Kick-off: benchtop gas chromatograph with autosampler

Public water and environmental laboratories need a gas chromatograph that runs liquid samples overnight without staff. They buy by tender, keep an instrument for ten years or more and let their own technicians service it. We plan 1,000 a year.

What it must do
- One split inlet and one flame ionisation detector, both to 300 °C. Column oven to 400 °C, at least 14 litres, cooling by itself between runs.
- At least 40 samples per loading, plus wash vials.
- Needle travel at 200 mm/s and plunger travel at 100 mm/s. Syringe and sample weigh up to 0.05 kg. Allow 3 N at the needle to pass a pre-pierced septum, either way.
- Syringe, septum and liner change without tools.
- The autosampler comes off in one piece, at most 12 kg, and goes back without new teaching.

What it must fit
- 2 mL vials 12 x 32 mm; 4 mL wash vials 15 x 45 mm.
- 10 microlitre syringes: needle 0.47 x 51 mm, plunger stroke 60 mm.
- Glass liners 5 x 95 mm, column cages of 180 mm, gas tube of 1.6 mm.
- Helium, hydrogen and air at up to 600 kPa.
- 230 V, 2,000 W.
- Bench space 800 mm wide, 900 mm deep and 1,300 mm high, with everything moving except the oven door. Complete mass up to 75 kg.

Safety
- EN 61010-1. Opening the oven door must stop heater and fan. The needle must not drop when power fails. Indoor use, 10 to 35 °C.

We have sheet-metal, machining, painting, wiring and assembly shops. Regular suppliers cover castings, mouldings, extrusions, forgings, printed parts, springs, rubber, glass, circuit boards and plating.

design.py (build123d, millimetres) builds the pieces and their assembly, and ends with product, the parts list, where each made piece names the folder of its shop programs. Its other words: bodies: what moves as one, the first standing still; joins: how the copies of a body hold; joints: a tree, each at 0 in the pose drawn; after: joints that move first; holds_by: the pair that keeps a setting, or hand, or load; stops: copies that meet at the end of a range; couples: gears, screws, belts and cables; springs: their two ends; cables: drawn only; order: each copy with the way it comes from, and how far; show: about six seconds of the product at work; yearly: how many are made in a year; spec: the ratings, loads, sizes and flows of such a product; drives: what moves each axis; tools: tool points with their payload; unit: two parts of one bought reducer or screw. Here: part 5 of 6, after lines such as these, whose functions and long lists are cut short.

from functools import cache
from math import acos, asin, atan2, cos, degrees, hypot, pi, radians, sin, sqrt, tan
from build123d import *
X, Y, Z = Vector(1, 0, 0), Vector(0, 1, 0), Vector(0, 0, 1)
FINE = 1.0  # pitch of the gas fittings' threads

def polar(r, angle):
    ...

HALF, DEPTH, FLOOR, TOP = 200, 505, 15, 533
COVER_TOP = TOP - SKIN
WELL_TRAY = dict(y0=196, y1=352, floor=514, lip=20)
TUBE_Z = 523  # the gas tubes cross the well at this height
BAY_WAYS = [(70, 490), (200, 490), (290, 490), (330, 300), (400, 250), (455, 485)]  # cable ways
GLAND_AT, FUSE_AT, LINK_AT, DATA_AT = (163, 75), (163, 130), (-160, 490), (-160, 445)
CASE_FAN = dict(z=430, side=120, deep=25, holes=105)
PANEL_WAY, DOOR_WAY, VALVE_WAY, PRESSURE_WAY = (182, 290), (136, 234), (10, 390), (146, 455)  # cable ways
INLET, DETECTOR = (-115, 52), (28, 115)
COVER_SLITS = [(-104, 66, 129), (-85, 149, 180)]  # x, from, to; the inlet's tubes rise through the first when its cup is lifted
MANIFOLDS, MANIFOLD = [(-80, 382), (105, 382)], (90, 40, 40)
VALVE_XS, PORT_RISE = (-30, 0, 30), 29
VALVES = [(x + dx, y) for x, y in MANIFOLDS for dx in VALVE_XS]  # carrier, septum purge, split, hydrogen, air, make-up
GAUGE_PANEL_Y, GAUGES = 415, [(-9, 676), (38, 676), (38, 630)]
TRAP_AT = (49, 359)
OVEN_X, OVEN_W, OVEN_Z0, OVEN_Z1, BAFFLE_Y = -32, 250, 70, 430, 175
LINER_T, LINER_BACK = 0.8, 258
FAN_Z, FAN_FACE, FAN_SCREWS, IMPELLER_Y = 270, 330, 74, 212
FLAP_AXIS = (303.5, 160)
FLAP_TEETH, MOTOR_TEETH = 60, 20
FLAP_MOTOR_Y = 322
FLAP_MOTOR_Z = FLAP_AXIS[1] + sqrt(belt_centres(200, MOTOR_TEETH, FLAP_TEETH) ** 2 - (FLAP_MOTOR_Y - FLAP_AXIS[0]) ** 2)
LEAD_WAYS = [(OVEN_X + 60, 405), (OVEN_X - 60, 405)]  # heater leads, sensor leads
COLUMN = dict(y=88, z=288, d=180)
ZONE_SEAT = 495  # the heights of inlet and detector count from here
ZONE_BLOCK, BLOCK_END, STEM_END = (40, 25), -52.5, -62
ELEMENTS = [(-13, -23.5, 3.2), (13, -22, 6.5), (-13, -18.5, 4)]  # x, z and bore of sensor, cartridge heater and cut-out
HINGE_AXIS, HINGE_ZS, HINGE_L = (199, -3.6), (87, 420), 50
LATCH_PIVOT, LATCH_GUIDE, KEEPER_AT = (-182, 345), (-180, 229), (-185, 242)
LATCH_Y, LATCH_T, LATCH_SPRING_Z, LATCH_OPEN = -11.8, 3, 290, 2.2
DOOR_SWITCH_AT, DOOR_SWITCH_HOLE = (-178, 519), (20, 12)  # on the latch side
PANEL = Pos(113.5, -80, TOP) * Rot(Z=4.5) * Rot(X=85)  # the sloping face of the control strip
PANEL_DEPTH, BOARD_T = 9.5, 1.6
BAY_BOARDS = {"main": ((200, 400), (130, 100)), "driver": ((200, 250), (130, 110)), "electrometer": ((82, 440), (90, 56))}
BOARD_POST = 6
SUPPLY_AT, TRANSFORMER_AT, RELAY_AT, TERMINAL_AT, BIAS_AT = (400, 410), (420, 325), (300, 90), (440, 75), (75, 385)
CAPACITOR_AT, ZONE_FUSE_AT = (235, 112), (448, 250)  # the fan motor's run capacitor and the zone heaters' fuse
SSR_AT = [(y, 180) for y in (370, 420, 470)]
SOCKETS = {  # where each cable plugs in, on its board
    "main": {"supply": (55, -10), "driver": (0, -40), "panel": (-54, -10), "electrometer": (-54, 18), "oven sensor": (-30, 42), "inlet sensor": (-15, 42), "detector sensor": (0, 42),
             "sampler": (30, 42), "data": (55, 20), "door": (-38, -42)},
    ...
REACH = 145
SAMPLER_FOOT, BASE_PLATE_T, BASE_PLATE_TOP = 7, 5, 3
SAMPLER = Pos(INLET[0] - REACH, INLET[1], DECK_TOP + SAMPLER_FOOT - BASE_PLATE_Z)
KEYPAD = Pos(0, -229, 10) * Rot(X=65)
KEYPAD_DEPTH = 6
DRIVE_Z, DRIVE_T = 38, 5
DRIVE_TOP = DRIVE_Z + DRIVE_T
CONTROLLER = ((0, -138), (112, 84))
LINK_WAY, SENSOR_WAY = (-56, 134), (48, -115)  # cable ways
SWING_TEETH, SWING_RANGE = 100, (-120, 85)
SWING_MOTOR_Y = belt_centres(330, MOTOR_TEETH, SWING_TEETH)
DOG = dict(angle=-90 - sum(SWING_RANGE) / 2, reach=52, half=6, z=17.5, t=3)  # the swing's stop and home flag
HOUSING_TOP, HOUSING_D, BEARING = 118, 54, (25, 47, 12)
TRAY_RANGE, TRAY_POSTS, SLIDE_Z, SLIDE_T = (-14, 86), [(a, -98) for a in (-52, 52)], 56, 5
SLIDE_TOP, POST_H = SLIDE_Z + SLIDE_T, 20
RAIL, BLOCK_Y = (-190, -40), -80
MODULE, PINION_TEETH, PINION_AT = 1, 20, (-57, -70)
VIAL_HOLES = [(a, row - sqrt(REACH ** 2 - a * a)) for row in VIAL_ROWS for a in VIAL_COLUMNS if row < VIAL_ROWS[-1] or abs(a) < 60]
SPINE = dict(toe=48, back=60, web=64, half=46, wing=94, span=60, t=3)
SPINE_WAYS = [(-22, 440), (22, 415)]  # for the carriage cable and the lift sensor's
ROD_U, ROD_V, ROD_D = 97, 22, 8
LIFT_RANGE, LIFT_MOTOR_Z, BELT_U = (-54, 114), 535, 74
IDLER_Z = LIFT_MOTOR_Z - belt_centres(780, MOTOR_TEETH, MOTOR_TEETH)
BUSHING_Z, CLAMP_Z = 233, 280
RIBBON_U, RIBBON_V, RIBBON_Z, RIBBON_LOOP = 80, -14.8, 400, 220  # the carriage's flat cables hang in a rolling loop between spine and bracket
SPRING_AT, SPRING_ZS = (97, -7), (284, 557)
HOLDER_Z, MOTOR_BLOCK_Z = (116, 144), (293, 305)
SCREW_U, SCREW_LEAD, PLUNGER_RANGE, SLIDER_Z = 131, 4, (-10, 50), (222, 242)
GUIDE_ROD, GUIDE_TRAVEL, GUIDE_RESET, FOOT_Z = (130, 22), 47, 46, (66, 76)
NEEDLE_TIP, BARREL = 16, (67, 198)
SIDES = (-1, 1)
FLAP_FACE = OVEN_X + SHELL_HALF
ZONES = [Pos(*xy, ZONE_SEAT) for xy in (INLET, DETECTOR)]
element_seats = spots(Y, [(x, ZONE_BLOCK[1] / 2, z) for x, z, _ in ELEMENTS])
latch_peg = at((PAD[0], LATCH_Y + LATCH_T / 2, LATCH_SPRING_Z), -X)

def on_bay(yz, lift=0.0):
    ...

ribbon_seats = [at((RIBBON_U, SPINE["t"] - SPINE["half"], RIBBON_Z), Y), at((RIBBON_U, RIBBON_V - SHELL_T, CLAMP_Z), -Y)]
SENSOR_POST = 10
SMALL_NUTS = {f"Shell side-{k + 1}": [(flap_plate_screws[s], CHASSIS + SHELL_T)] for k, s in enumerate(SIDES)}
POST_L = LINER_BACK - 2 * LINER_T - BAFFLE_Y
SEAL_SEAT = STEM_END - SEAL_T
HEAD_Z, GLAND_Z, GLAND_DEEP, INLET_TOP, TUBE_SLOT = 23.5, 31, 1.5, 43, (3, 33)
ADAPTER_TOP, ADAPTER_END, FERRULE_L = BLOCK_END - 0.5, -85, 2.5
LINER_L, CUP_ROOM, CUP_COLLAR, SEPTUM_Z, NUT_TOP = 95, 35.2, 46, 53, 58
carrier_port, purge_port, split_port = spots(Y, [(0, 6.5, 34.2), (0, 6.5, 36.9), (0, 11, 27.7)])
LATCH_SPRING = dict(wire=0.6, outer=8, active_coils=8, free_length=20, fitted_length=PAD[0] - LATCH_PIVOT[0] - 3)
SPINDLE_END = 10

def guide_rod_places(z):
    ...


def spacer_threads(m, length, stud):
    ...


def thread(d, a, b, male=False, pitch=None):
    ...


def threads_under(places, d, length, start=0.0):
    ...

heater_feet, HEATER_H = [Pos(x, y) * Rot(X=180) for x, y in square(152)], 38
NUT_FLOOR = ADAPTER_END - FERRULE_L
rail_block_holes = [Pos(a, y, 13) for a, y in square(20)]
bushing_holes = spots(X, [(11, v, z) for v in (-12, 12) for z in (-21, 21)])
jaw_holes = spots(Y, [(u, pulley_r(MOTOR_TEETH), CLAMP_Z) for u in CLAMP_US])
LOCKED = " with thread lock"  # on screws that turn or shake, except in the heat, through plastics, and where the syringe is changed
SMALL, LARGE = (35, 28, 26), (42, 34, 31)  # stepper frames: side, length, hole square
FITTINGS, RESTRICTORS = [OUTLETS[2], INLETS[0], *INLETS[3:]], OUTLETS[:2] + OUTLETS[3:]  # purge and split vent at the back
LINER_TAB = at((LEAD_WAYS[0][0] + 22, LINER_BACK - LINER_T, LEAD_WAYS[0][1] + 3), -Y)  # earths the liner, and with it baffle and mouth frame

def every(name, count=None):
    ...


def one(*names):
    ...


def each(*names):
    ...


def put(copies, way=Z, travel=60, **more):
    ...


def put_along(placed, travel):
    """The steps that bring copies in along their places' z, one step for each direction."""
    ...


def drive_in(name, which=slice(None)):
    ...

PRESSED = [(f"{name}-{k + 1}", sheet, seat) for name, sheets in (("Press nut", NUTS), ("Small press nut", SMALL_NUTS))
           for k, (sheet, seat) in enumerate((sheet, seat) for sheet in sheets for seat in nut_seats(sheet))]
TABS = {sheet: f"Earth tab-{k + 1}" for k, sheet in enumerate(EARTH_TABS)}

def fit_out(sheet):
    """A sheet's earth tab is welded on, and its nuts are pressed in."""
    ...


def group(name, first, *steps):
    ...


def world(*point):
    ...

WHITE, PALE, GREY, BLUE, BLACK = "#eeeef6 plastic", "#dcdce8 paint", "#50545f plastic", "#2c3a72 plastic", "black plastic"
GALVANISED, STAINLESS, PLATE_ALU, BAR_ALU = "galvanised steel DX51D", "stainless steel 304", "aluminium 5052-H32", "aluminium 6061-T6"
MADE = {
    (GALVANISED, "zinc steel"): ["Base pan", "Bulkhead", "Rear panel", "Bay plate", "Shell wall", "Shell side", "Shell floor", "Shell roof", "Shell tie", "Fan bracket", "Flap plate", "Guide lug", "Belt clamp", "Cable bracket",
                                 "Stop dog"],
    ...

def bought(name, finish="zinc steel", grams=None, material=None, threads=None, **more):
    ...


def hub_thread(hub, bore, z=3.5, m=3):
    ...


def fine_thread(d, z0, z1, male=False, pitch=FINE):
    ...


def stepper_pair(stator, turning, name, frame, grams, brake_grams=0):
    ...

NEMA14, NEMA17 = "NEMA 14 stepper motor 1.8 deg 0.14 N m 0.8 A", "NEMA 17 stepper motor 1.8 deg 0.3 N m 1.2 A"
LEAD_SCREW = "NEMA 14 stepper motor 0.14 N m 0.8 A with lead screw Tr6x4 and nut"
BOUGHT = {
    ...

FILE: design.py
    "Thermal cut-out": bought("thermal cut-out 450 C 250 V 16 A on a lug", "stainless steel", 12, threads=[thread(4, (0, 0, 0), (0, 0, 6))]),
    "Fan motor": bought("induction motor 230 V 40 W 1400 rpm 0.2 N m, long shaft", "#30343a paint", 1700),
    "Fan rotor": bought("induction motor 230 V 40 W 1400 rpm 0.2 N m, long shaft", "steel", 800),
    "Flap bush": bought("flanged sintered bronze bush 8 x 10 x 4", "bronze", material="sintered bronze"),
    **stepper_pair("Flap motor", "Flap rotor", NEMA14, SMALL, 140),
    **stepper_pair("Tray motor", "Tray rotor", NEMA14, SMALL, 140),
    **stepper_pair("Swing motor", "Swing rotor", NEMA17, LARGE, 230),
    **stepper_pair("Lift motor", "Lift rotor", NEMA17 + " with spring-applied brake 0.25 N m, 24 V 4 W", LARGE, 230, 150),
    **stepper_pair("Plunger motor", "Plunger screw", LEAD_SCREW, SMALL, 160),
    "Plunger nut": bought(LEAD_SCREW, "bronze", 6),
    "Motor pulley": bought("GT2 pulley 20 teeth, bore 5", "aluminium", 6, BAR_ALU, hub_thread(14, 5)),
    "Flap pulley": bought("GT2 pulley 60 teeth, bore 8", "aluminium", 28, BAR_ALU, hub_thread(18, 8)),
    "Swing pulley": bought("GT2 pulley 100 teeth, bore 25", "aluminium", 72, BAR_ALU, hub_thread(31, 25, 4.5)),
    "Flap belt": bought("GT2 toothed belt 200 x 6", "black rubber", 2, "rubber"),
    "Swing belt": bought("GT2 toothed belt 330 x 6", "black rubber", 3, "rubber"),
    "Lift belt": bought("GT2 toothed belt 780 x 6", "black rubber", 7, "rubber"),
    "Belt jaw": bought("toothed clamp plate for GT2 belt 6 wide, 22 x 22, two M3", "aluminium", 6, BAR_ALU, threads_under(jaw_holes, 3, 5)),
    "Cable clamp": bought("self-adhesive flat cable clamp 13 x 12", BLACK, 0.5, "PA6"),
    "Rod bush": bought("sintered bronze bush 6 x 8 x 8, oiled", "bronze", material="sintered bronze"),
    "Idler hub": bought("GT2 idler 20 teeth on ball bearings and a sleeve, bore 4", "steel", 4),
    "Idler wheel": bought("GT2 idler 20 teeth on ball bearings and a sleeve, bore 4", "aluminium", 4),
    "Column": bought("capillary column 30 m x 0.25 mm on a wire cage", "#9a5420 paint", 45),
    "Column nut": bought("column nut M6", "stainless steel", 4, threads=[thread(6, (0, 0, ADAPTER_END + 5), (0, 0, NUT_FLOOR))]),
    "Ferrule": bought("graphite ferrule, 60 degree cone, for 0.25 mm columns", "#303030 plastic", 0.05, "graphite"),
    "Sealing washer": bought("gold-plated copper sealing washer 4 x 10.8 x 1", "brass", 0.7, "copper"),
    "Inlet seal": bought("gold-plated inlet seal 0.8 x 10.8 x 1, cross-slotted", "brass", 0.8, "copper"),
    "Cartridge heater": bought("cartridge heater 6.5 x 25, 40 V 70 W", "stainless steel", 6),
    "Zone sensor": bought("Pt100 temperature sensor 3.2 x 25, four-wire", "stainless steel", 2),
    "Zone cut-out": bought("thermal cut-out 350 C 250 V 10 A, capsule 4 x 25", "stainless steel", 2),
    "Inlet liner": bought("glass inlet liner 5 x 95 with silica wool", "clear", 2, "glass"),
    "Liner seal": bought("ORING 4.8x1.9", "black rubber", material="rubber FKM"),
    "Septum": bought("silicone septum 10 x 3, pierced", "#c8452c rubber", 0.3, "silicone"),
    "Igniter": bought("glow igniter M4, 24 V 5 W", "stainless steel", 4, threads=[thread(4, (0, 0, 0), (0, 0, -6), True)]),
    "Feedthrough": bought("insulated feedthrough M4 with contact pin and coaxial socket, 500 V", "stainless steel", 4, threads=[thread(4, (0, 0, 0), (0, 0, -3.4), True)]),
    "Bias supply": bought("floating bias supply 24 V to 200 V 0.1 mA, 0.5 W", BLACK, 35),
    "Sensor post": bought("hexagon spacer M3 x 10", "brass", threads=spacer_threads(3, SENSOR_POST, 4)),
    "Board post": bought("hexagon spacer M3 x 6", "brass", threads=spacer_threads(3, BOARD_POST, 4)),
    "Switch striker": bought("hexagon spacer M3 x 45", threads=spacer_threads(3, 45, 4)),
    "Power supply": bought("enclosed power supply 230 V to 24 V 6.5 A 150 W", "aluminium", 520),
    "Oven relay": bought("power relay, two-pole, 250 V 25 A, coil 24 V 2 W", BLACK, 90),
    "Terminal block": bought("mains terminal block with filter 250 V 10 A", BLACK, 40),
    "Fan capacitor": bought("motor run capacitor 2 uF 450 V, 85 C", BLACK, 25),
    "Zone fuse": bought("two-pole terminal block with fuse 5 x 20, T 5 A 250 V", BLACK, 12),
    "Solid-state relay": bought("solid-state relay 250 V 25 A, input 24 V", BLACK, 100),
    "Earth lug": bought("ring terminal M4", "brass", 0.4),
    "Transformer": bought("toroidal transformer 230 V to 40 V 200 VA with thermal fuse and potted centre", "#26262a plastic", 2300),
    "Hinge": bought("weld-on steel butt hinge 50 x 56", "#c8bc9c paint", 30, "mild steel S235"),
    "Hinge leaf": bought("weld-on steel butt hinge 50 x 56", "#c8bc9c paint", 26, "mild steel S235"),
    "Display": bought("LCD module 240 x 320, 5 V 1 W", "#141416 plastic", 130),
    "Keypad display": bought("LCD module 16 x 2, 5 V 0.2 W", "#2a2a3a plastic", 18),
    "Keeper nut": {"bought": "ISO4032 M4" + LOCKED},
    "Door nut": {"bought": "ISO4032 M3" + LOCKED},
    "Transformer nut": {"bought": "ISO4032 M6"},
    "Latch clip": {"bought": "DIN6799 5"},
    "Guide clip": {"bought": "DIN6799 5"},
    "Sampler foot": bought("round spacer 14 x 7, M4, stud 5", "aluminium", 3, BAR_ALU, spacer_threads(4, SAMPLER_FOOT, BASE_PLATE_T)),
    "Sampler dowel": {"bought": "ISO2338 5x16"},
    "Pillar": bought("hexagon spacer M4 x 35", threads=spacer_threads(4, DRIVE_Z - BASE_PLATE_TOP, DRIVE_T)),
    "Shell post": bought("hexagon spacer M4 x 20, stud 5", threads=spacer_threads(4, POST_H, DRIVE_T)),
    "Tray post": bought("hexagon spacer M4 x 20, stud 5", threads=spacer_threads(4, POST_H, SLIDE_T)),
    "Bearing outer ring": {"bought": "BEARING 6005"},
    "Bearing inner ring": {"bought": "BEARING 6005"},
    "Lock nut": bought("bearing lock nut KM5, M25 x 1.5" + LOCKED, "steel", 28, threads=fine_thread(25, 7, 0, pitch=1.5)),
    "Rail": bought("profile rail MGN12 x 150 with block MGN12H", "steel", 98),
    "Rail block": bought("profile rail MGN12 x 150 with block MGN12H", "steel", 54, threads=threads_under(rail_block_holes, 3, 3.5)),
    "Home sensor": bought("reflective optical home sensor 5 V 20 mA", BLACK, 2),
    "Wash vial": bought("wash vial 4 mL, 15 x 45, with cap", "clear", 5, "glass"),
    "Lift rod": bought("hardened and ground shaft 8 h6 x 442", "steel"),
    "Ball bushing": bought("linear ball bushing block SC8LUU", "aluminium", 100, threads=threads_under(bushing_holes, 4, 8)),
    "Upper spring post": bought("spring anchor post M3 x 38", threads=[thread(3, (0, 0, 0), (0, 0, -4), True)]),
    "Lower spring post": bought("spring anchor post M3 x 16", threads=[thread(3, (0, 0, 0), (0, 0, -4), True)]),
    "Syringe": bought("autosampler syringe 10 microlitre, needle 0.47 x 51", "stainless steel", 14, "glass"),
    "Syringe plunger": bought("autosampler syringe 10 microlitre, needle 0.47 x 51", "stainless steel", 3),
    "Ball plunger": bought("spring ball plunger M4 x 12, 10 N", "steel", 1, threads=[thread(4, (0, 0, 0), (0, 0, -11), True)]),
}
PIECES = {name: {"folder": name.lower().replace(" ", "_"), "material": material, "finish": finish} for (material, finish), names in MADE.items() for name in names} | BOUGHT
THREADS = {  # between made pieces: diameter, pitch, from, to, male
    "Inlet body": [(12, FINE, STEM_END + 2.8, STEM_END + 11, True), (18, FINE, INLET_TOP, 35, True)],
    "Detector base": [(12, FINE, STEM_END + 2.8, STEM_END + 11, True), (16, FINE, 14, 8, True), (6, 1, 14, 6, False)],
    "Column adapter": [(12, FINE, ADAPTER_TOP, SEAL_SEAT + 2, False), (6, 1, ADAPTER_END, -78, True)],
    "Liner nut": [(18, FINE, 38.2, CUP_COLLAR - 1.6, False)],
    "Septum cup": [(12, FINE, SEPTUM_Z, 48, True)],
    "Septum nut": [(12, FINE, 49.6, SEPTUM_Z + 0.9, False)],
    "Jet": [(6, 1, 7, 12, True)],
    "Detector tower": [(16, FINE, 6, 15, False)],
    "Syringe sleeve": [(20, FINE, BARREL[1], 190, True)],
    "Syringe nut": [(20, FINE, 191, BARREL[1] + 0.4, False)],
    "Guide rod": [(4, 0.7, FOOT_Z[0] + 1, FOOT_Z[1] - 1.5, True)],
    "Latch post": [(3, 0.5, -5, -1.1, True)],
    "Keeper": [(4, 0.7, -6, -1.6, True)],
    "Spindle": [(25, 1.5, SPINDLE_END, DOG["z"] + 1, True)],
    "Baffle post": [(4, 0.7, POST_L, POST_L - 8, False)],
}
for name, listed in THREADS.items():
    PIECES[name]["threads"] = [thread(d, (0, 0, a), (0, 0, b), male, pitch) for d, pitch, a, b, male in listed]
PIECES["Guide foot"]["threads"] = threads_under(guide_rod_places(FOOT_Z[1]), 4, FOOT_Z[1] - FOOT_Z[0])

ORDER = [
    {"put": ["Base pan-1"]}, *fit_out("Base pan"), put(every("Foot", 4), -Z, 20), *drive_in("Foot screw"),
    *[group(sheet.lower(), sheet, *fit_out(sheet)) for sheet in (*SMALL_NUTS, "Fan bracket", "Shell tie", "Well tray")],
    group("oven shell", "Shell wall", *fit_out("Shell wall"), put("@shell side-1", -Y), put("@shell side-2", -Y), put("Shell floor", -Z), put("Shell roof"), put("@fan bracket", Y), put("@shell tie", X),
          put(every("Side insulation", 2), -Y, 300), put("Floor insulation", -Y, 300), put("Rear insulation", -Y, 300), put("Roof insulation", -Y, 300)),
    put("@oven shell"), *drive_in("Shell screw"),
    group("bulkhead", "Bulkhead", *fit_out("Bulkhead"), put("Door bush-1", Y), put("Keeper", -Y), put("Keeper nut", Y)), put("@bulkhead", -Y), *drive_in("Bulkhead screw", slice(0, 5)),
    group("liner", "Liner wall", put(every("Baffle post", 4) + every("Liner side", 2) + one("Intake duct", "Liner tab"), -Y, 270), put("Liner floor", -Z), put("Liner roof"), put("Mouth frame", -Y)),
    put("Mouth gasket", -Y), put("@liner", -Y, 270), *drive_in("Mouth screw"), put(every("Lead bush", 2), Y),
    put(one("Fan motor", "Fan rotor"), Y, 130), *drive_in("Fan screw"),
    group("impeller", "Impeller hub", put("Impeller", Y)), put("@impeller", -Y, 250), *drive_in("Hub set screw"),
    group("baffle", "Baffle", put("Column hanger", -Y), put("Oven heater", Y), put(one("Oven sensor", "Thermal cut-out"), Y), *drive_in("Heater screw")),
    put("@baffle", -Y, 240), *drive_in("Baffle screw"),
    group("shutters", "Flap shaft", put("Shutter plate", Y), put(every("Exhaust plug", 2) + one("Intake plug"), -Y)), put("@shutters", Y, 220),
    group("flap drive", "Flap plate-1", put("Flap bush-1", X), put(one("Flap motor", "Flap rotor"), -X), *drive_in("Flap motor screw"), put("Motor pulley-1", X), *drive_in("Flap motor set screw")),
    put("@flap drive", X), group("flap bearing", "Flap plate-2", put("Flap bush-2", -X)), put("@flap bearing", -X), *drive_in("Flap plate screw"),
    put("Flap pulley", X), *drive_in("Flap set screw"), put("Flap belt", in_place="wound"),
    group("ducts", "Duct bridge", put(every("Exhaust duct", 2), -Z), put(every("Duct side", 2), -Z)), put("@ducts", Y, 210), *drive_in("Duct screw"),
    group("collector", "Collector", put("Collector insulator-1")),
    group("detector tower", "Detector tower", put("Collector insulator-2", -Z), put("@collector", -Z), put("Feedthrough", X), put("Igniter", Y)),
    *[group(zone, block, put([f"{name}-{k + 1}" for name in ("Zone sensor", "Cartridge heater", "Zone cut-out")], Y, 30), *drive_in("Element set screw", slice(3 * k, 3 * k + 3)),
            put(every("Zone spacer", 4)[2 * k:2 * k + 2]), put(bracket), *drive_in("Zone screw", slice(2 * k, 2 * k + 2)), put(body, Z, 100), *drive_in("Zone set screw", slice(k, k + 1)), put(jacket, -Z, 90))
      for k, (zone, block, bracket, body, jacket) in enumerate((("inlet", "Inlet block", "Inlet bracket", "Inlet body", "Inlet jacket"),
                                                                ("detector", "Heater block", "Zone bracket", "Detector base", "Detector jacket")))],
    put("@inlet"), put("@detector"), *drive_in("Roof screw"), put("Jet"), put("@detector tower"),
    put(one("Inlet seal", "Sealing washer"), -Z, 20), put(every("Column adapter", 2), -Z, 20), put(every("Ferrule", 2), -Z, 20), put(every("Column nut", 2), -Z, 20), put("Column", path=[[0, 0, 13], [0, -110, 0]]),
    put("Inlet liner", Z, 110), put("Liner seal"), put("Septum cup"), put("Liner nut"), put("Septum"), put("Septum nut"),
    group("bay", "Bay plate", *fit_out("Bay plate"), put(every("Standoff", 12), -X, 10), put(every("Cable bush", 6), X), put("Transformer", -X), *drive_in("Transformer screw"), put("Transformer nut", X)),
    put("@bay", path=[[0, 0, 30], [0, 36, 0], [110, 0, 0]]),
    put(every("Bay screw"), path=[[0, 0, 40], [60, 0, 0]]), *drive_in("Bulkhead screw", slice(5, 8)),
    group("top", "Top cover", *fit_out("Top cover"), put("@well tray", -Z), *drive_in("Well screw"), put(every("Manifold", 2) + every("Cable bush", 8)[6:]), *drive_in("Manifold screw"),
          *put_along(zip(every("Tube fitting", 5) + every("Restrictor", 5), FITTINGS + RESTRICTORS), 10), put("Gauge panel"), *drive_in("Gauge panel screw"), put(every("Pressure sensor", 6), Y, 30),
          put(every("Gas valve", 6)), put("Split trap"), put(every("Pressure gauge", 3), -Y), put(every("Gauge nut", 3), Y)),
    put("@top"), *drive_in("Bulkhead screw", slice(8, 11)),
    put(one("Grille", "Door switch"), -Y), *drive_in("Grille screw"),
    group("key panel", "Panel board", put("Display", Plane(PANEL).z_dir), put(one("Upper key mat", "Lower key mat"), Plane(PANEL).z_dir)),
    group("control strip", "Control strip", put("@key panel", -Plane(PANEL).z_dir, 90), *drive_in("Panel board screw")),
    *[group(f"hinge {k}", [f"Hinge-{k}", f"Hinge leaf-{k}"], *fit_out(f"Hinge-{k}")) for k in (1, 2)],
    group("door", "Door frame", *fit_out("Door frame"), put("Pad tray", Y), put("Door edge", X), put("@hinge 1", Y), put("@hinge 2", Y), put("Door pad", Y), put(["Door seal-1", "Door bush-2"], Y), *drive_in("Spring peg"),
          put(every("Latch post", 2) + one("Switch striker"), Y), put(every("Door nut", 3), -Y), put("Latch lever", Y), put(every("Latch clip", 2), -X, 5), put("Latch spring", in_place="threaded"),
          put("Door skin", -Y), put("@control strip", -Y), put("Lower strip", -Y), *drive_in("Door screw")),
    put("@door", path=[[3, 0, 0], [0, -60, 0]]), *drive_in("Hinge screw"),
    put(one("Main board", "Driver board", "Electrometer board"), X), *drive_in("Board screw"),
    put(one("Power supply", "Oven relay", "Terminal block", "Bias supply", "Fan capacitor", "Zone fuse", "Earth lug") + every("Solid-state relay", 3), X), *drive_in("Unit screw"), *drive_in("Earth screw"),
    group("rear panel", "Rear panel", put(one("Cable gland", "Link socket", "Fuse holder"), Y), put(every("Fitting nut", 3), -Y), put("Data socket", -Y), put(every("Jack post", 2), Y),
          put("Case fan", -Y), *drive_in("Case fan screw"), put(every("Case fan nut", 4), -Y)), put("@rear panel", Y),
    group("right panel", "Right panel", *fit_out("Right panel"), put(one("Power switch", "Port plug"), X)), put("@right panel", X),
    group("left panel", "Left panel", *fit_out("Left panel"), put(every("Port plug", 5)[1:], -X)), put("@left panel", -X), *drive_in("Panel screw"),
    put("Gas hood", Z, 190), *drive_in("Hood screw"),
    group("deck", "Deck plate", put("Inlet cover"), *drive_in("Inlet cover screw"), put(every("Shelf post", 4))), put("@deck"), *drive_in("Deck screw"),
    put("Shelf"), put(every("Shelf washer", 4)), *drive_in("Shelf screw"),

    # The sampler is built aside, and lifts off the deck as one. Its base plate comes off downward for the board and the swing belt.
    group("tray slide", "Slide plate", put("Gear rack", -Z), *drive_in("Rack screw"), put(every("Tray post", 2))),
    group("keypad board", "Keypad board", put("Keypad display", Plane(KEYPAD).z_dir), put("Keypad mat", Plane(KEYPAD).z_dir)),
    group("keypad", "Keypad bezel", put("@keypad board", -Plane(KEYPAD).z_dir), *drive_in("Keypad screw")),
    group("base shell", "Base shell", put("@keypad", -Y), put("Link gland"), put("Fitting nut-4", -Z, 20)),
    group("controller", "Base plate", put(every("Sampler dowel", 2) + every("Sampler foot", 6), -Z, 20), put(every("Board post", 4)), put("Controller board"), *drive_in("Controller screw")),
    group("holder", "Holder block", put("Rod bush-1", -Z), put("Rod bush-2")),
    group("plunger drive", "Motor block", put(one("Plunger motor", "Plunger screw"), Z, 110), *drive_in("Plunger motor screw")),
    group("slider", "Plunger slider", put("Plunger nut"), *drive_in("Nut set screw")),
    group("carriage", "Carriage plate", put(every("Ball bushing", 2), -X), put("@holder", X), *drive_in("Carriage screw"), put("Belt clamp", -X), *drive_in("Clamp foot screw"),
          put("Cable bracket", -X), *drive_in("Cable bracket screw"), put("Cable clamp-2", -Y),
          put("Lower spring post", -X), put("Home sensor-4", X), *drive_in("Plunger sensor screw"), put("Ball plunger", -X), put("@slider", X), put("@plunger drive", Z, 110), *drive_in("Motor block screw")),
    group("syringe holder", "Syringe sleeve", put(one("Syringe", "Syringe plunger"), Z, 200), put("Syringe nut")),
    group("needle guide", "Guide foot", put("Guide bush", -Z), *drive_in("Bush set screw"), put(every("Guide rod", 2))),
    group("tower", "Spine", put(every("Spine bush", 2), X), put("Cable clamp-1", Y, 10), put("Tower plate-1", -Z), *drive_in("Spine screw", slice(0, 2)), put(one("Idler hub", "Idler wheel"), X), *drive_in("Idler screw"),
          put("Sensor post", X), put("Home sensor-3", X), *drive_in("Lift sensor screw"), put(every("Lift rod", 2), Z, 450), *drive_in("Rod set screw", slice(0, None, 2)), put("@carriage", Z, 560),
          put(one("Lift motor", "Lift rotor"), -X, 80), *drive_in("Lift motor screw"), put("Motor pulley-3", X), *drive_in("Lift motor set screw"), put("Lift belt", in_place="wound"),
          put("Belt jaw", path=[[0, 0, 80], [100, 0, 0]]), *drive_in("Belt clamp screw"), put("Guide lug", Y), *drive_in("Lug screw"),
          put("Balance spring", Z, 290), put("Upper spring post", X), put("Tower plate-2"), *drive_in("Spine screw", slice(2, 4)), *drive_in("Rod set screw", slice(1, None, 2)),
          put("@syringe holder", path=[[0, 0, -6.5], [70, 0, 0]]), put("Holder bar", X), *drive_in("Bar screw"), *drive_in("Button screw"), put("@needle guide", -Z, 90), put(every("Guide clip", 2), -X, 8)),
    group("front cover", "Front cover", put("Collar", X, 110)),
    group("sampler", "Drive plate", put("Bearing housing"), *drive_in("Housing screw"),
          put(["Bearing outer ring-1", "Bearing inner ring-1"], -Z), put("Bearing spacer", Z, 80), put(["Bearing outer ring-2", "Bearing inner ring-2"]), put("Spindle", Z, 120),
          put(one("Swing motor", "Swing rotor")), put(one("Tray motor", "Tray rotor"), -Z), *drive_in("Base motor screw"), put("Board post-5", -Z), put("Home sensor-2", -Z), *drive_in("Base sensor screw", slice(1, 2)),
          put("Swing pulley", -Z), *drive_in("Swing set screw"), put("Stop dog", -Z), put("Lock nut", -Z), put("Motor pulley-2", -Z), *drive_in("Swing motor set screw"), put("Swing belt", in_place="wound"),
          put("Pinion"), *drive_in("Pinion set screw"), put("Home sensor-1"), *drive_in("Base sensor screw", slice(0, 1)),
          put(one("Rail", "Rail block")), *drive_in("Rail screw"), put("@tray slide"), *drive_in("Slide screw"), put(every("Shell post", 4)), put(every("Pillar", 6), -Z),
          put("@base shell", Z, 140), *drive_in("Base shell screw"), put("Pedestal", Z, 80), *drive_in("Pedestal screw"), put("Tray"), *drive_in("Tray screw"), put("Vial rack"), put(every("Wash vial", 3)),
          put("@tower"), *drive_in("Spindle screw"), put("@front cover", X, 120), *drive_in("Front cover screw"), put("Rear shell", -X, 140), *drive_in("Rear shell screw"), put("Tower cap"), *drive_in("Cap screw"),
          put("@controller", -Z), *drive_in("Pillar screw")),
    put("@sampler"), *drive_in("Sampler screw"), put("Link plug", Y),
]

JOINS = [[a if a[-1].isdigit() else f"{a}-1", b if b[-1].isdigit() else f"{b}-1", how] for how, pairs in {
    "weld": [  # spot welds on laps, TIG at the oven's mouth, on rods and round the intake duct
        *[(p, "Shell wall") for p in (*every("Shell side", 2), "Shell floor", "Shell roof", "Fan bracket")],
        *[(p, lid) for side, lids in (("Shell side", ("Shell floor", "Shell roof")), ("Liner side", ("Liner floor", "Liner roof", "Mouth frame"))) for p in every(side, 2) for lid in lids],
        *zip(every("Duct side", 2), every("Exhaust duct", 2)), *[(p, "Duct bridge") for p in every("Exhaust duct", 2)], ("Shell tie", "Shell side-2"),
        *[(p, "Liner wall") for p in (*every("Liner side", 2), "Liner roof", "Liner floor", *every("Baffle post", 4))], ("Intake duct", "Liner wall"), ("Liner tab", "Liner wall"), ("Column hanger", "Baffle"), ("Impeller", "Impeller hub"),
        ("Shutter plate", "Flap shaft"), ("Pad tray", "Door frame"), ("Door edge", "Door frame"), *[(p, "Door edge") for p in every("Hinge leaf", 2)], *[(tab, sheet) for sheet, tab in TABS.items()]],
    "glue": [  # ceramic cement on the insulation, acrylic tape and solvent cement on plastics
        *zip(every("Side insulation", 2), every("Shell side", 2)), ("Rear insulation", "Shell wall"), ("Floor insulation", "Shell floor"), ("Roof insulation", "Shell roof"), ("Door pad", "Pad tray"),
        *[(p, "Shutter plate") for p in (*every("Exhaust plug", 2), "Intake plug")], ("Keypad bezel", "Base shell"), ("Collar", "Front cover"),
        ("Door seal", "Door pad"), *[(p, "Rear insulation") for p in every("Lead bush", 2)], ("Cable clamp-1", "Spine"), ("Cable clamp-2", "Cable bracket")],
    "solder": [("Display", "Panel board"), ("Keypad display", "Keypad board")],
    "press": [*[(f"Flap bush-{k}", f"Flap plate-{k}") for k in (1, 2)], *[(copy, sheet) for copy, sheet, _ in PRESSED], *[(p, "Bay plate") for p in every("Standoff", 12)],
              *[(p, "Bearing housing") for p in every("Bearing outer ring", 2)], *[(p, "Holder block") for p in every("Rod bush", 2)], *[(p, "Base plate") for p in every("Sampler dowel", 2)]],
    "snap": [("Power switch", "Right panel"), ("Port plug", "Right panel"), ("Door switch", "Bulkhead"), *[(p, "Bay plate") for p in every("Cable bush", 6)], *[(p, "Top cover") for p in every("Cable bush", 8)[6:]],
             *[(p, "Left panel") for p in every("Port plug", 5)[1:]], *[(p, "Spine") for p in every("Spine bush", 2)], ("Door bush-1", "Bulkhead"), ("Door bush-2", "Door frame")],
    "rests": [("Column", "Column hanger"), ("Vial rack", "Tray"), *[(p, "Base shell") for p in every("Wash vial", 3)]],
}.items() for a, b in pairs]

DOOR_OPEN = 90 + degrees(atan2(0.5 - HINGE_AXIS[1], HALF - HINGE_AXIS[0])) - degrees(asin((HALF - HINGE_AXIS[0]) / hypot(HALF - HINGE_AXIS[0], 0.5 - HINGE_AXIS[1])))
SAMPLE = VIAL_HOLES[25]
SAMPLE_SWING, SAMPLE_TRAY = degrees(asin(SAMPLE[0] / REACH)) - 90, SAMPLE[1] + sqrt(REACH ** 2 - SAMPLE[0] ** 2)
RAISED = {"lift": LIFT_RANGE[1], "guide": -GUIDE_RESET}


def cable(d, colour, *route, frame=Location()):
    """A cable along corners that are rounded to 3.5 diameters; a body's name holds for the corners after it."""
    body, corners = "cabinet", []
    for item in route:
        if isinstance(item, str):
            body = item
        else:
            corners.append((body, (frame * Pos(*item)).position))
    through = []
    for k, ((first, a), (second, b)) in enumerate(zip(corners, corners[1:])):
        way, ends = (b - a).normalized(), (k > 0, k < len(corners) - 2)
        r = min(3.5 * d, 0.98 * (b - a).length / max(sum(ends), 1))
        through += [[name, [round(v, 2) for v in p], [round(v, 3) for v in way]] for name, p in ((first, a + way * r * ends[0]), (second, b - way * r * ends[1]))]
    return {"d": d, "finish": colour, "through": through}


def twin(d, colour, *route, frame=Location()):
    """Lead and return, side by side."""
    return [cable(d, colour, *route, frame=frame * Pos(s * 0.35 * d, s * 0.35 * d, s * 0.35 * d)) for s in SIDES]


def plug(board, name, rise=16):
    """The two corners by which a cable leaves its socket."""
    seat = Pos(*CONTROLLER[0], BASE_PLATE_TOP + BOARD_POST) if board == "controller" else on_bay(BAY_BOARDS[board][0], BOARD_POST)
    return [tuple((seat * Pos(*SOCKETS[board][name], BOARD_T + h)).position) for h in (0, rise)]


def under(place, socket, depth, rise):
    return [tuple((place * Pos(*socket, -depth - BOARD_T - h)).position) for h in (rise, 0)]


def through_bay(k, y=0, z=0, outside=176, inside=138):
    """From the bay through one of its plate's ways."""
    return [(x, BAY_WAYS[k][0] + y, BAY_WAYS[k][1] + z) for x in (outside, inside)]


def up_spindle(u, v):
    return [(u, v - 45, 5), (u, v, 5), "tower", (u, v, 160)]


def column_end(zone, top, side):
    """The capillary runs from inside the inlet or the detector, through its nut, in a wide bend to the coil."""
    points = [(*zone, ZONE_SEAT + top), (*zone, ZONE_SEAT - 105), (OVEN_X + side * COLUMN["d"] / 2, COLUMN["y"] + side * 3, COLUMN["z"])]
    return {"d": 0.4, "finish": "#9a5420 plastic", "through": [["cabinet", list(p), [0, 0, -1]] for p in points]}


def element_lead(zone, k, aside=0.0, reach=40):
    """The last two corners of a lead to a sensor, heater or cut-out in a zone's block."""
    return [tuple((zone * element_seats[k] * Pos(aside, 0, h)).position) for h in (reach, 0)]


def down_to_well(x):
    """A gas tube runs from its manifold along the well tray, and through the tray's front."""
    return [(x, PORT_Y, PORT_Z), (x, 335, PORT_Z), (x, 335, TUBE_Z), (x, WELL_TRAY["y0"] - 16, TUBE_Z)]


def lift_loop(u):
    """From the spine's way through both clamps, with the loop between them."""
    fixed, moving = [(p * Pos(0, 0, 2)).position.Y for p in ribbon_seats]
    v, z = SPINE_WAYS[0]
    return [(u - 40, v, 240), (u - 40, v, z), (u, v, z), (u, fixed, RIBBON_Z + 20), (u, fixed, RIBBON_LOOP), "carriage", (u, moving, RIBBON_LOOP), (u, moving, CLAMP_Z + 18)]


RIBBON, BROWN, NEUTRAL, EARTH, SHEATH, BRAID, TUBE = "#8a8a90 rubber", "#6a3c20 rubber", "#2848a0 rubber", "#5a9a30 rubber", "black rubber", "#d8d2c4 glass fibre", "stainless steel"
PORT_Y, PORT_Z = MANIFOLDS[0][1] - MANIFOLD[1] / 2, COVER_TOP + PORT_RISE
EARTH_BRAID = "#5a9a30 glass fibre"
(HEAT_X, LEAD_Z), (SENSE_X, _) = LEAD_WAYS
HEATER_END = BAFFLE_Y + LINER_T + HEATER_H
# Supply rails
#   230 V 10 A: cord, filter, fuse in the live core, two-pole switch, then the relay's terminals; earth to its own stud,
#     and from there to a welded tab on each painted sheet, on the door, on the oven shell and on the liner.
#     Oven heater 7 A: relay (coil in series with the door switch), solid-state relay 1, thermal cut-out. Fan motor 0.3 A: relay; its run capacitor lies in series with the auxiliary winding.
#   40 V 5 A from the transformer, behind a fuse of 5 A: inlet and detector heaters, 1.8 A each, through solid-state relays 2 and 3 and a thermal cut-out in each block.
#   24 V 6.5 A from the power supply: case fan 0.2 A. Driver board: six valves, relay coil, three solid-state relays and the igniter on MOSFETs; flap motor 0.8 A on an A4988;
#       six pressure sensors on a 24-bit converter.
#     Main board: three four-wire Pt100 on a 24-bit converter, door switch, panel, electrometer (two ranges, 24 bits), RS-232 to the data system, and the sampler's link (serial, and 24 V behind a fuse of 3.15 A).
#     Controller board: tray and plunger motors 0.8 A, swing and lift motors 1.2 A, each on an A4988; the lift's brake 0.2 A on a MOSFET; four home sensors; keypad.
#       The stop key sets a latch that disables the drivers and lets the brake fall in; the processor reads it, and clears it only for a new start, which homes all axes.
#     Bias supply: 200 V, floating, in series between the collector and the electrometer.
#   5 V 0.5 A from a converter on each of the main, driver and controller boards: processors, sensors, displays.
# Each gas loop is closed on its sensor. The split valve holds the inlet's pressure; each other valve holds the drop across its restrictor, and so its flow. The gauges show the supplies.
CABLES = [
    cable(7.5, SHEATH, (-120, 556, 4), (GLAND_AT[0], 556, 4), (GLAND_AT[0], 556, GLAND_AT[1]), (GLAND_AT[0], 461, GLAND_AT[1])),  # the cord drops to the bench beside the exhausts
    cable(2.5, EARTH, (163, 428, 64), (163, 428, 54), (153, 404, 54)),
    cable(2, EARTH, (153, 400, 58), (153, 400, 70), (194, 364, 70), (194, 380, 90), (194, 380, 114.6)),
    cable(2, EARTH, (153, 397, 57), (153, 375, 75), (189, 375, 75), (189, 395, 100), (189, 395, 254), *through_bay(4, -5, 4, 189, 134)[1:], (134, 350, 310), (70, 303.5, 310), (70, 303.5, 329.6)),
    cable(2, EARTH, (70, 303.5, 330.4), (70, 303.5, 350), (70, 434, 350), (60, 434, 525), (60, 449.6, 525)),
    cable(2, EARTH, (72, 303.5, 330.4), (72, 303.5, 345), (40, 440, 345), (-194, 440, 350), (-194, 420, 350), (-194, 420, 330.4)),
    cable(2, EARTH, (153, 396, 54), (153, 380, 54), (190, 380, 54), (190, 130, 54), (190, 110, PANEL_WAY[1] - 3.5), (PANEL_WAY[0], 50, PANEL_WAY[1] - 3.5), (PANEL_WAY[0], -22, PANEL_WAY[1] - 3.5), "door",
          (PANEL_WAY[0], -22, 150), (165, -50, 150), (165, -50, 199.6)),
    cable(2.5, EARTH_BRAID, (68, 303.5, 330.4), (68, 303.5, 345), (60, 316, 375), *[(x, y, LINER_TAB.position.Z) for x, y in ((60, 316), (HEAT_X, 316), (HEAT_X, 235))],
          *[tuple((LINER_TAB * Pos(0, 0, h)).position) for h in (22, 8)]),
    cable(2.5, BROWN, (163, 450, 86), (163, 450, FUSE_AT[1]), (163, 475, FUSE_AT[1])),
    cable(2.5, BROWN, (171, 485, FUSE_AT[1]), (182, 485, FUSE_AT[1]), (182, 120, FUSE_AT[1]), (165, 78, 100), (165, 78, 52), (175, 78, 52)),
    cable(2.5, NEUTRAL, (163, 419, 75), (163, 390, 75), (163, 390, 38), (163, 78, 38), (175, 78, 38)),
    cable(2.5, BROWN, (175, 66, 52), (161, 66, 52), (161, 66, 88), (168, 275, 88)),
    cable(2.5, NEUTRAL, (175, 66, 38), (157, 66, 38), (157, 66, 92), (168, 275, 92)),
    cable(4, SHEATH, (176, 306, 107), (176, 306, 385), (176, 330, 385)),
    cable(4, SHEATH, (164, 316, 107), (164, 316, 246), *through_bay(4, -3, -4, 168, 122), (122, 397, 275)),
    cable(3, SHEATH, (136, 405, 272), *through_bay(4, 5, 4, 165, 136)[::-1], (165, ZONE_FUSE_AT[0] - 15, ZONE_FUSE_AT[1] + 4)),
    cable(3, SHEATH, (160, ZONE_FUSE_AT[0] - 10, ZONE_FUSE_AT[1] - 6), (160, ZONE_FUSE_AT[0] - 10, 226), (168, 405, 226), (168, 405, 209)),
    cable(3, SHEATH, (168, 433, 209), (168, 433, 228), (168, 457, 228), (168, 457, 209)),
    cable(2.5, BROWN, (170, 325, 95), (170, 356, 95), (170, 356, 151)),
    cable(2.5, BRAID, (168, 356, 209), (168, 356, 305), *through_bay(3, 3, 5, 168), (138, 333, LEAD_Z), (HEAT_X - 2, 333, LEAD_Z), (HEAT_X - 2, 242, LEAD_Z), (OVEN_X, 242, 393), (OVEN_X, 220.8, 393)),

    cable(2.5, BRAID, (OVEN_X + 2.5, HEATER_END - 5, 393), (OVEN_X + 76, HEATER_END - 5, 393), (OVEN_X + 76, HEATER_END - 5, FAN_Z + 82.5)),
    cable(2.5, BRAID, (183, 316, 107), (183, 316, 280), *through_bay(3, -3, 5, 183), (138, 327, LEAD_Z), (HEAT_X + 2, 327, LEAD_Z), (HEAT_X + 2, 246, LEAD_Z), (OVEN_X + 76, 246, FAN_Z + 76), (OVEN_X + 76, HEATER_END, FAN_Z + 76)),
    cable(4, SHEATH, (183, 296, 107), (183, 296, 250), *through_bay(3, 4, -3, 183, 60), (60, 380, FAN_Z), (OVEN_X + 42, 380, FAN_Z)),
    cable(3, SHEATH, (162, CAPACITOR_AT[0], CAPACITOR_AT[1] + 14), (162, CAPACITOR_AT[0], 180), (162, 290, 180), (162, 290, 262), *through_bay(3, 0, -6, 166, 50), (50, 370, FAN_Z), (OVEN_X + 42, 370, FAN_Z)),
    cable(3, SHEATH, *plug("driver", "flap"), *through_bay(3, -4, -3, inside=112), (112, 326, FLAP_MOTOR_Z + SMALL[0] / 2)),
    cable(4, SHEATH, *plug("main", "supply"), (176, 290, 440), (176, 330, 440)),
    cable(4, SHEATH, *plug("driver", "supply"), (176, 285, 310), (168, 285, 430), (168, 330, 430)),
    *twin(1, RIBBON, *plug("main", "driver"), *plug("driver", "main")[::-1]),
    cable(3, SHEATH, *plug("main", "electrometer"), *plug("electrometer", "main")[::-1]),
    *twin(1.2, SHEATH, *plug("driver", "relay 0"), (176, 215, 140), (176, 283, 140), (176, 283, 107)),
    *[lead for k, (y, _) in enumerate(SSR_AT) for lead in twin(1.2, SHEATH, *plug("driver", f"relay {k + 1}", 26), (186, 280, 163 + 3 * k), (186, y + 12, 163 + 3 * k), (178, y + 12, 163 + 3 * k))],
    *twin(1, BRAID, *plug("main", "door", 26), (186, 120, 400), *through_bay(0, 0, -5, 186), (138, 14, 505), (-160, 14, 505), (-160, 44, 510), (DOOR_SWITCH_AT[0], 44, DOOR_SWITCH_AT[1]),
          (DOOR_SWITCH_AT[0], 30, DOOR_SWITCH_AT[1])),
    # each zone: relay to cut-out, cut-out to heater, and back from the heater
    *[cable(1.6, BRAID, (178, y - 12 + 2 * s, 195), (192, y - 12 + 2 * s, 195), (192, y - 12 + 2 * s, 490), *through_bay(1, 2 + 3 * k, 4 - 4 * k + s, 192, zone.position.X + ELEMENTS[element][0]),
            *element_lead(zone, element, s)) for k, (zone, (y, _)) in enumerate(zip(ZONES, SSR_AT[1:])) for s, element in zip(SIDES, (2, 1))],
    *[cable(1.6, BRAID, *element_lead(zone, 2, 1, 20)[::-1], *element_lead(zone, 1, -1, 20)) for zone in ZONES],
    *[lead for k, (name, zone) in enumerate(zip(("inlet", "detector"), ZONES)) for lead in twin(
        1, BRAID, *plug("main", f"{name} sensor"), *through_bay(1, -2 - 3 * k, -2, inside=zone.position.X + ELEMENTS[0][0]), *element_lead(zone, 0))],
    *twin(1, BRAID, *plug("main", "oven sensor"), *through_bay(1, 1, -4, inside=SENSE_X), (SENSE_X, 315, 486), (SENSE_X, 315, LEAD_Z), (SENSE_X, 250, LEAD_Z), (SENSE_X, 236, 393), (SENSE_X, 220.8, 393)),
    *twin(1, BRAID, *plug("driver", "igniter", 28), (188, 120, 470), *through_bay(0, 4, 2, 188), (100, 160, 522), (DETECTOR[0], 160, 528.5), (DETECTOR[0], DETECTOR[1] + 25, 528.5)),
    cable(1.5, BRAID, (168, 62, BIAS_AT[1]), (184, 62, BIAS_AT[1]), *through_bay(0, -3, 0, 184), (80, DETECTOR[1], 522), (DETECTOR[0] + 21, DETECTOR[1], 522)),
    cable(1.5, BRAID, *plug("electrometer", "signal"), (175.6, 70, BIAS_AT[1] + 5), (168, 70, BIAS_AT[1] + 5)),
    *twin(1, SHEATH, (168, 88, BIAS_AT[1]), (192, 88, BIAS_AT[1]), (192, 310, BIAS_AT[1] + 30), (178, 310, BIAS_AT[1] + 30), (178, 330, BIAS_AT[1] + 30)),
    *[lead for k, (x, y) in enumerate(VALVES) for lead in twin(
        1, SHEATH, *plug("driver", f"valve {k}", 30), (190, 275, 330), *through_bay(2, 2.2 * k - 5.5, 0, 190, VALVE_WAY[0]), (VALVE_WAY[0], VALVE_WAY[1] + 2.2 * k - 5.5, 505),
        (VALVE_WAY[0], VALVE_WAY[1] + 2.2 * k - 5.5, 614), (x, y, 614), (x, y, COVER_TOP + MANIFOLD[2] + 30))],
    *[cable(2, SHEATH, *plug("driver", f"pressure {k}", 34), (193, BAY_WAYS[5][0] + 2.2 * k - 5.5, 330), *through_bay(5, 2.2 * k - 5.5, 1, 193, PRESSURE_WAY[0] - 3),
            (PRESSURE_WAY[0] - 3, PRESSURE_WAY[1] + 2.2 * k - 5.5, 575), (x, 440, 575), (x, 440, PORT_Z), (x, y + MANIFOLD[1] / 2 + 25, PORT_Z)) for k, (x, y) in enumerate(VALVES)],
    *twin(1.2, SHEATH, (168, 470, 440), (168, 482, 440), (176, 482, 470), *through_bay(5, 0, -4, inside=100), (60, 490, 470), (OVEN_X + CASE_FAN["side"] / 2, 490, 470)),
    cable(3, SHEATH, *plug("main", "data"), *through_bay(2, 0, -5, inside=100), (DATA_AT[0], 420, DATA_AT[1]), (DATA_AT[0], DEPTH - 14, DATA_AT[1])),
    cable(4, SHEATH, *plug("main", "panel", 22), (PANEL_WAY[0], 70, PANEL_WAY[1]), (PANEL_WAY[0], -16, PANEL_WAY[1]), "door", (PANEL_WAY[0], -16, 140), (DOOR_WAY[0], -30, 140),
          (DOOR_WAY[0], -30, DOOR_WAY[1]), *under(PANEL, SOCKETS["panel"]["main"], PANEL_DEPTH, 20)),
    # gas: carrier, septum purge, split through its trap, hydrogen, air and make-up, and the column's two ends
    # The tubes are brazed into inlet and detector and at the tees for gauges and make-up; these joints are not drawn
    column_end(INLET, -55, -1), column_end(DETECTOR, 17, 1),
    *[cable(1.6, TUBE, *down_to_well(x), (COVER_SLITS[0][0], 150, to.Z), (*COVER_SLITS[0][:2], to.Z), (to.X, COVER_SLITS[0][1], to.Z), tuple(to))
      for (x, _), to in zip(VALVES, [(ZONES[0] * p).position for p in (carrier_port, purge_port)])],
    cable(1.6, TUBE, *[tuple((ZONES[0] * split_port * Pos(0, 0, h)).position) for h in (0, 40)], *down_to_well(TRAP_AT[0])[:1:-1], (TRAP_AT[0], 335, 542), (TRAP_AT[0], TRAP_AT[1] - 6, 542)),
    cable(1.6, TUBE, (*TRAP_AT, 600), (*TRAP_AT, 608), (-28, TRAP_AT[1], 608), (-28, 355, PORT_Z), (VALVES[2][0], 355, PORT_Z), (VALVES[2][0], PORT_Y, PORT_Z)),
    *[cable(1.6, TUBE, *down_to_well(x), *ends) for (x, _), ends in zip(VALVES[3:], [
        [(DETECTOR[0], 165, 498), (DETECTOR[0], DETECTOR[1] + 10, 498)], [(75, 85, 498), (DETECTOR[0], 85, 498), (DETECTOR[0], DETECTOR[1] - 10, 498)], [(70, 150, 498), (DETECTOR[0], 150, 498)]])],
    *[cable(1.6, TUBE, (x, PORT_Y + MANIFOLD[1], COVER_TOP + 18), (x, 455, COVER_TOP + 18), (10 * k - 15, 470, TOP + 7), (10 * k - 15, DEPTH, TOP + 7)) for k, (x, _) in enumerate(VALVES[:1] + VALVES[3:])],
    *[cable(1.6, TUBE, (x, GAUGE_PANEL_Y + 12, z), (x, 448, z), (to, 448, 590), (to, 448, COVER_TOP + 18)) for (x, z), (to, _) in zip(GAUGES, VALVES[:1] + VALVES[3:5])],
    # the sampler's link, and its own cables
    cable(4, SHEATH, *plug("main", "sampler"), *through_bay(2, 0, 5, inside=100), (LINK_AT[0], 420, LINK_AT[1]), (LINK_AT[0], DEPTH - 14, LINK_AT[1])),
    cable(4, SHEATH, (LINK_AT[0], DEPTH + 52, LINK_AT[1]), (LINK_AT[0], 580, LINK_AT[1]), (-225, 580, LINK_AT[1]), (-225, 300, LINK_AT[1]),
          *[world(*p) for p in [(LINK_WAY[0], 185, -40), (LINK_WAY[0], 185, 132), (*LINK_WAY, 132), (*LINK_WAY, 8), (-53, 70, 8), (-53, -30, 8), (-30, -45, 27), (-30, -125, 27),
                                *plug("controller", "link")[::-1]]]),
    *[cable(d, SHEATH, *plug("controller", socket), *route, frame=SAMPLER) for d, socket, route in [
        (3, "tray", [(-24, -92, 22), (-24, PINION_AT[1], 22), (PINION_AT[0] + SMALL[0] / 2, PINION_AT[1], 22)]),
        (3, "swing", [(25, -70, 14), (53, -50, 7), (53, 70, 7), (56, 106, 7), (56, 106, 57), (LARGE[0] / 2, 106, 57)]),
        (2, "tray home", [(*SENSOR_WAY, 34), (*SENSOR_WAY, 48), (36, -100, 48), (36, BLOCK_Y - 5, 48)]),
        (2, "swing home", [(52, -85, 27), (*polar(78, DOG["angle"]), 28), (*polar(60, DOG["angle"]), 28)]),
        (3, "lift", [*up_spindle(-2, -2), (43, 0, 240), (43, 0, LIFT_MOTOR_Z - LARGE[0] / 2)]),
        (2, "lift home", [(30, -85, 22), *up_spindle(-2, 2), (40, 22, 240), (40, *SPINE_WAYS[1]), (77, *SPINE_WAYS[1]), (77, 22, 374)]),
        (2, "brake", [(-20, -90, 26), *up_spindle(0, 0), (10, 0, 240), (10, 0, LIFT_MOTOR_Z - LARGE[0] / 2 + 2)])]],
    *[lead for socket, route in [  # flat cables, to the carriage
        ("plunger", [*up_spindle(2, -2), *lift_loop(RIBBON_U - 2), (90, -33, 320), (125, -33, 320), (125, -SMALL[0] / 2, 320)]),
        ("plunger home", [(38, -85, 22), *up_spindle(2, 2), *lift_loop(RIBBON_U + 2), (90, -31, 310), (118, -31, 310), (118, -31, 275), (115, -16, 262), (115, -16, 233)])]
      for lead in twin(1, RIBBON, *plug("controller", socket), *route, frame=SAMPLER)],
    *twin(1, RIBBON, *plug("controller", "keypad", 14), *under(KEYPAD, SOCKETS["keypad"]["controller"], KEYPAD_DEPTH, 14), frame=SAMPLER),
]

product = {
    "name": "Gas chromatograph with robotic syringe autosampler",
    "yearly": 1000,
    "pieces": PIECES,
    "bodies": {
        "cabinet": ["Base pan-1"],
        "door": one("Door frame", "Door edge", "Pad tray", "Door pad", "Door skin", "Control strip", "Lower strip", "Upper key mat", "Lower key mat", "Panel board", "Display", "Switch striker", "Door seal", "Latch spring")
        + [TABS["Door frame"], "Door bush-2"] + every("Latch post", 2) + every("Latch clip", 2) + every("Door nut", 3) + every("Hinge leaf", 2) + each("Door screw", "Panel board screw", "Spring peg"),
        "latch": one("Latch lever"),
        "fan": one("Fan rotor", "Impeller hub", "Impeller", "Hub set screw"),
        "flaps": one("Flap shaft", "Shutter plate", "Intake plug", "Flap pulley", "Flap set screw") + every("Exhaust plug", 2),
        "flap rotor": one("Flap rotor", "Motor pulley", "Flap motor set screw"),
        "tray": one("Rail block", "Slide plate", "Gear rack", "Tray", "Vial rack") + every("Tray post", 2) + each("Slide screw", "Rack screw", "Tray screw"),
        "tray rotor": one("Tray rotor", "Pinion", "Pinion set screw"),
        "tower": one("Spindle", "Bearing spacer", "Swing pulley", "Swing set screw", "Stop dog", "Lock nut", "Sensor post", "Spine", "Lift motor", "Idler hub", "Lift belt", "Guide lug", "Upper spring post", "Balance spring", "Rear shell", "Front cover", "Collar", "Tower cap")
        + ["Home sensor-3", "Cable clamp-1"] + every("Spine bush", 2) + every("Bearing inner ring", 2) + every("Tower plate", 2) + every("Lift rod", 2)
        + each("Spindle screw", "Spine screw", "Rod set screw", "Lift motor screw", "Idler screw", "Lug screw", "Lift sensor screw", "Front cover screw", "Rear shell screw", "Cap screw"),
        "swing rotor": ["Swing rotor-1", "Motor pulley-2", "Swing motor set screw-1"],
        "lift rotor": ["Lift rotor-1", "Motor pulley-3", "Lift motor set screw-1"],
        "idler": one("Idler wheel"),
        "carriage": one("Carriage plate", "Holder block", "Motor block", "Belt clamp", "Belt jaw", "Plunger motor", "Syringe sleeve", "Syringe nut", "Syringe", "Ball plunger", "Lower spring post")
        + one("Holder bar", "Cable bracket") + ["Home sensor-4", "Cable clamp-2"] + every("Ball bushing", 2) + every("Rod bush", 2)
        + each("Carriage screw", "Motor block screw", "Plunger motor screw", "Clamp foot screw", "Belt clamp screw", "Plunger sensor screw", "Cable bracket screw", "Bar screw"),
        "plunger": one("Plunger slider", "Plunger nut", "Syringe plunger", "Button screw", "Nut set screw"),
        "plunger rotor": one("Plunger screw"),
        "guide": one("Guide foot", "Guide bush", "Bush set screw") + every("Guide rod", 2) + every("Guide clip", 2),
    },
    "joins": JOINS,
    "joints": [
        {"name": "tray", "type": "slide", "on": "cabinet", "moves": "tray", "at": world(0, BLOCK_Y, SLIDE_Z), "axis": [0, -1, 0], "range": TRAY_RANGE},
        {"name": "swing", "type": "hinge", "on": "cabinet", "moves": "tower", "at": world(0, 0, HOUSING_TOP), "axis": [0, 0, 1], "range": SWING_RANGE, "after": RAISED},
        {"name": "lift", "type": "slide", "on": "tower", "moves": "carriage", "at": world(ROD_U, 0, BUSHING_Z), "axis": [0, 0, 1], "range": LIFT_RANGE},
        {"name": "plunger", "type": "slide", "on": "carriage", "moves": "plunger", "at": world(REACH, 0, SLIDER_Z[0]), "axis": [0, 0, 1], "range": PLUNGER_RANGE},
        {"name": "guide", "type": "slide", "on": "carriage", "moves": "guide", "at": world(GUIDE_ROD[0], 0, HOLDER_Z[0]), "axis": [0, 0, 1], "range": [-GUIDE_TRAVEL, 0],
         "holds_by": ["Ball plunger-1", "Guide rod-2"]},
        {"name": "fan", "type": "hinge", "on": "cabinet", "moves": "fan", "at": [OVEN_X, FAN_FACE, FAN_Z], "axis": [0, 1, 0]},
        {"name": "flaps", "type": "hinge", "on": "cabinet", "moves": "flaps", "at": [OVEN_X, *FLAP_AXIS], "axis": [1, 0, 0], "range": [0, 90]},
        {"name": "door", "type": "hinge", "on": "cabinet", "moves": "door", "at": [*HINGE_AXIS, HINGE_ZS[0]], "axis": [0, 0, 1], "range": [0, DOOR_OPEN], "after": {"latch": LATCH_OPEN}},
        {"name": "latch", "type": "hinge", "on": "door", "moves": "latch", "at": [LATCH_PIVOT[0], LATCH_Y, LATCH_PIVOT[1]], "axis": [0, -1, 0], "range": [0, LATCH_OPEN]},  # its slot ends on the lower post
        {"name": "tray rotor", "type": "hinge", "on": "cabinet", "moves": "tray rotor", "at": world(*PINION_AT, DRIVE_Z), "axis": [0, 0, 1]},
        {"name": "swing rotor", "type": "hinge", "on": "cabinet", "moves": "swing rotor", "at": world(0, SWING_MOTOR_Y, DRIVE_TOP), "axis": [0, 0, 1]},
        {"name": "lift rotor", "type": "hinge", "on": "tower", "moves": "lift rotor", "at": world(SPINE["back"], 0, LIFT_MOTOR_Z), "axis": [1, 0, 0]},
        {"name": "idler", "type": "hinge", "on": "tower", "moves": "idler", "at": world(BELT_U, 0, IDLER_Z), "axis": [1, 0, 0]},
        {"name": "plunger rotor", "type": "hinge", "on": "carriage", "moves": "plunger rotor", "at": world(SCREW_U, 0, MOTOR_BLOCK_Z[1]), "axis": [0, 0, 1]},
        {"name": "flap rotor", "type": "hinge", "on": "cabinet", "moves": "flap rotor", "at": [FLAP_FACE, FLAP_MOTOR_Y, FLAP_MOTOR_Z], "axis": [1, 0, 0]},
    ],
    "stops": [
        {"joint": "guide", "at": 0, "between": ["Guide foot-1", "Syringe sleeve-1"]},
        {"joint": "guide", "at": -GUIDE_TRAVEL, "between": ["Guide clip-1", "Holder block-1"]},
        {"joint": "door", "at": 0, "between": ["Door seal-1", "Mouth frame-1"]},
        {"joint": "door", "at": DOOR_OPEN, "between": ["Door edge-1", "Right panel-1"]},
        {"joint": "latch", "at": 0, "between": ["Latch lever-1", "Keeper-1"]},
    ],
    "couples": [
        {"follows": "tray rotor", "drive": "tray", "ratio": -360 / (pi * MODULE * PINION_TEETH), "between": ["Pinion-1", "Gear rack-1"]},
        {"follows": "swing rotor", "drive": "swing", "between": ["Motor pulley-2", "Swing pulley-1"], "belt": "Swing belt-1"},
        {"follows": "flap rotor", "drive": "flaps", "between": ["Motor pulley-1", "Flap pulley-1"], "belt": "Flap belt-1"},
        {"follows": "lift rotor", "drive": "lift", "ratio": 360 / (2 * MOTOR_TEETH), "between": ["Motor pulley-3", "Belt clamp-1"], "belt": "Lift belt-1"},
        {"follows": "idler", "drive": "lift rotor", "between": ["Idler wheel-1", "Motor pulley-3"], "belt": "Lift belt-1"},
        {"follows": "plunger rotor", "drive": "plunger", "ratio": -360 / SCREW_LEAD, "between": ["Plunger screw-1", "Plunger nut-1"], "unit": True},
    ],
    "drives": [
        {"joint": "tray", "by": one("Tray motor", "Tray rotor"), "rated": 10, "peak": 13, "speed": 50},
        {"joint": "swing", "by": one("Swing motor", "Swing rotor"), "rated": 1, "peak": 1.4, "speed": 90},
        {"joint": "lift", "by": one("Lift motor", "Lift rotor"), "rated": 30, "peak": 44, "speed": 200, "brake": True},
        {"joint": "plunger", "by": one("Plunger motor", "Plunger screw"), "rated": 20, "peak": 60, "speed": 100},
        {"joint": "fan", "by": one("Fan motor", "Fan rotor"), "rated": 0.2, "peak": 0.35, "speed": 8400},
        {"joint": "flaps", "by": one("Flap motor", "Flap rotor"), "rated": 0.3, "peak": 0.4, "speed": 30},
    ],
    "tools": [{"on": "Syringe-1", "at": world(REACH, 0, NEEDLE_TIP), "payload_kg": 0.05}],
    "springs": [
        {"copy": "Latch spring-1", "from": ["door", list(latch_peg.position)], "to": ["latch", list(latch_peg.position - X * LATCH_SPRING["fitted_length"])]},
        {"copy": "Balance spring-1", "from": ["tower", world(*SPRING_AT, SPRING_ZS[1] - 2)], "to": ["carriage", world(*SPRING_AT, SPRING_ZS[0] + 2)]},
    ],
    "cables": CABLES,
    "order": ORDER,
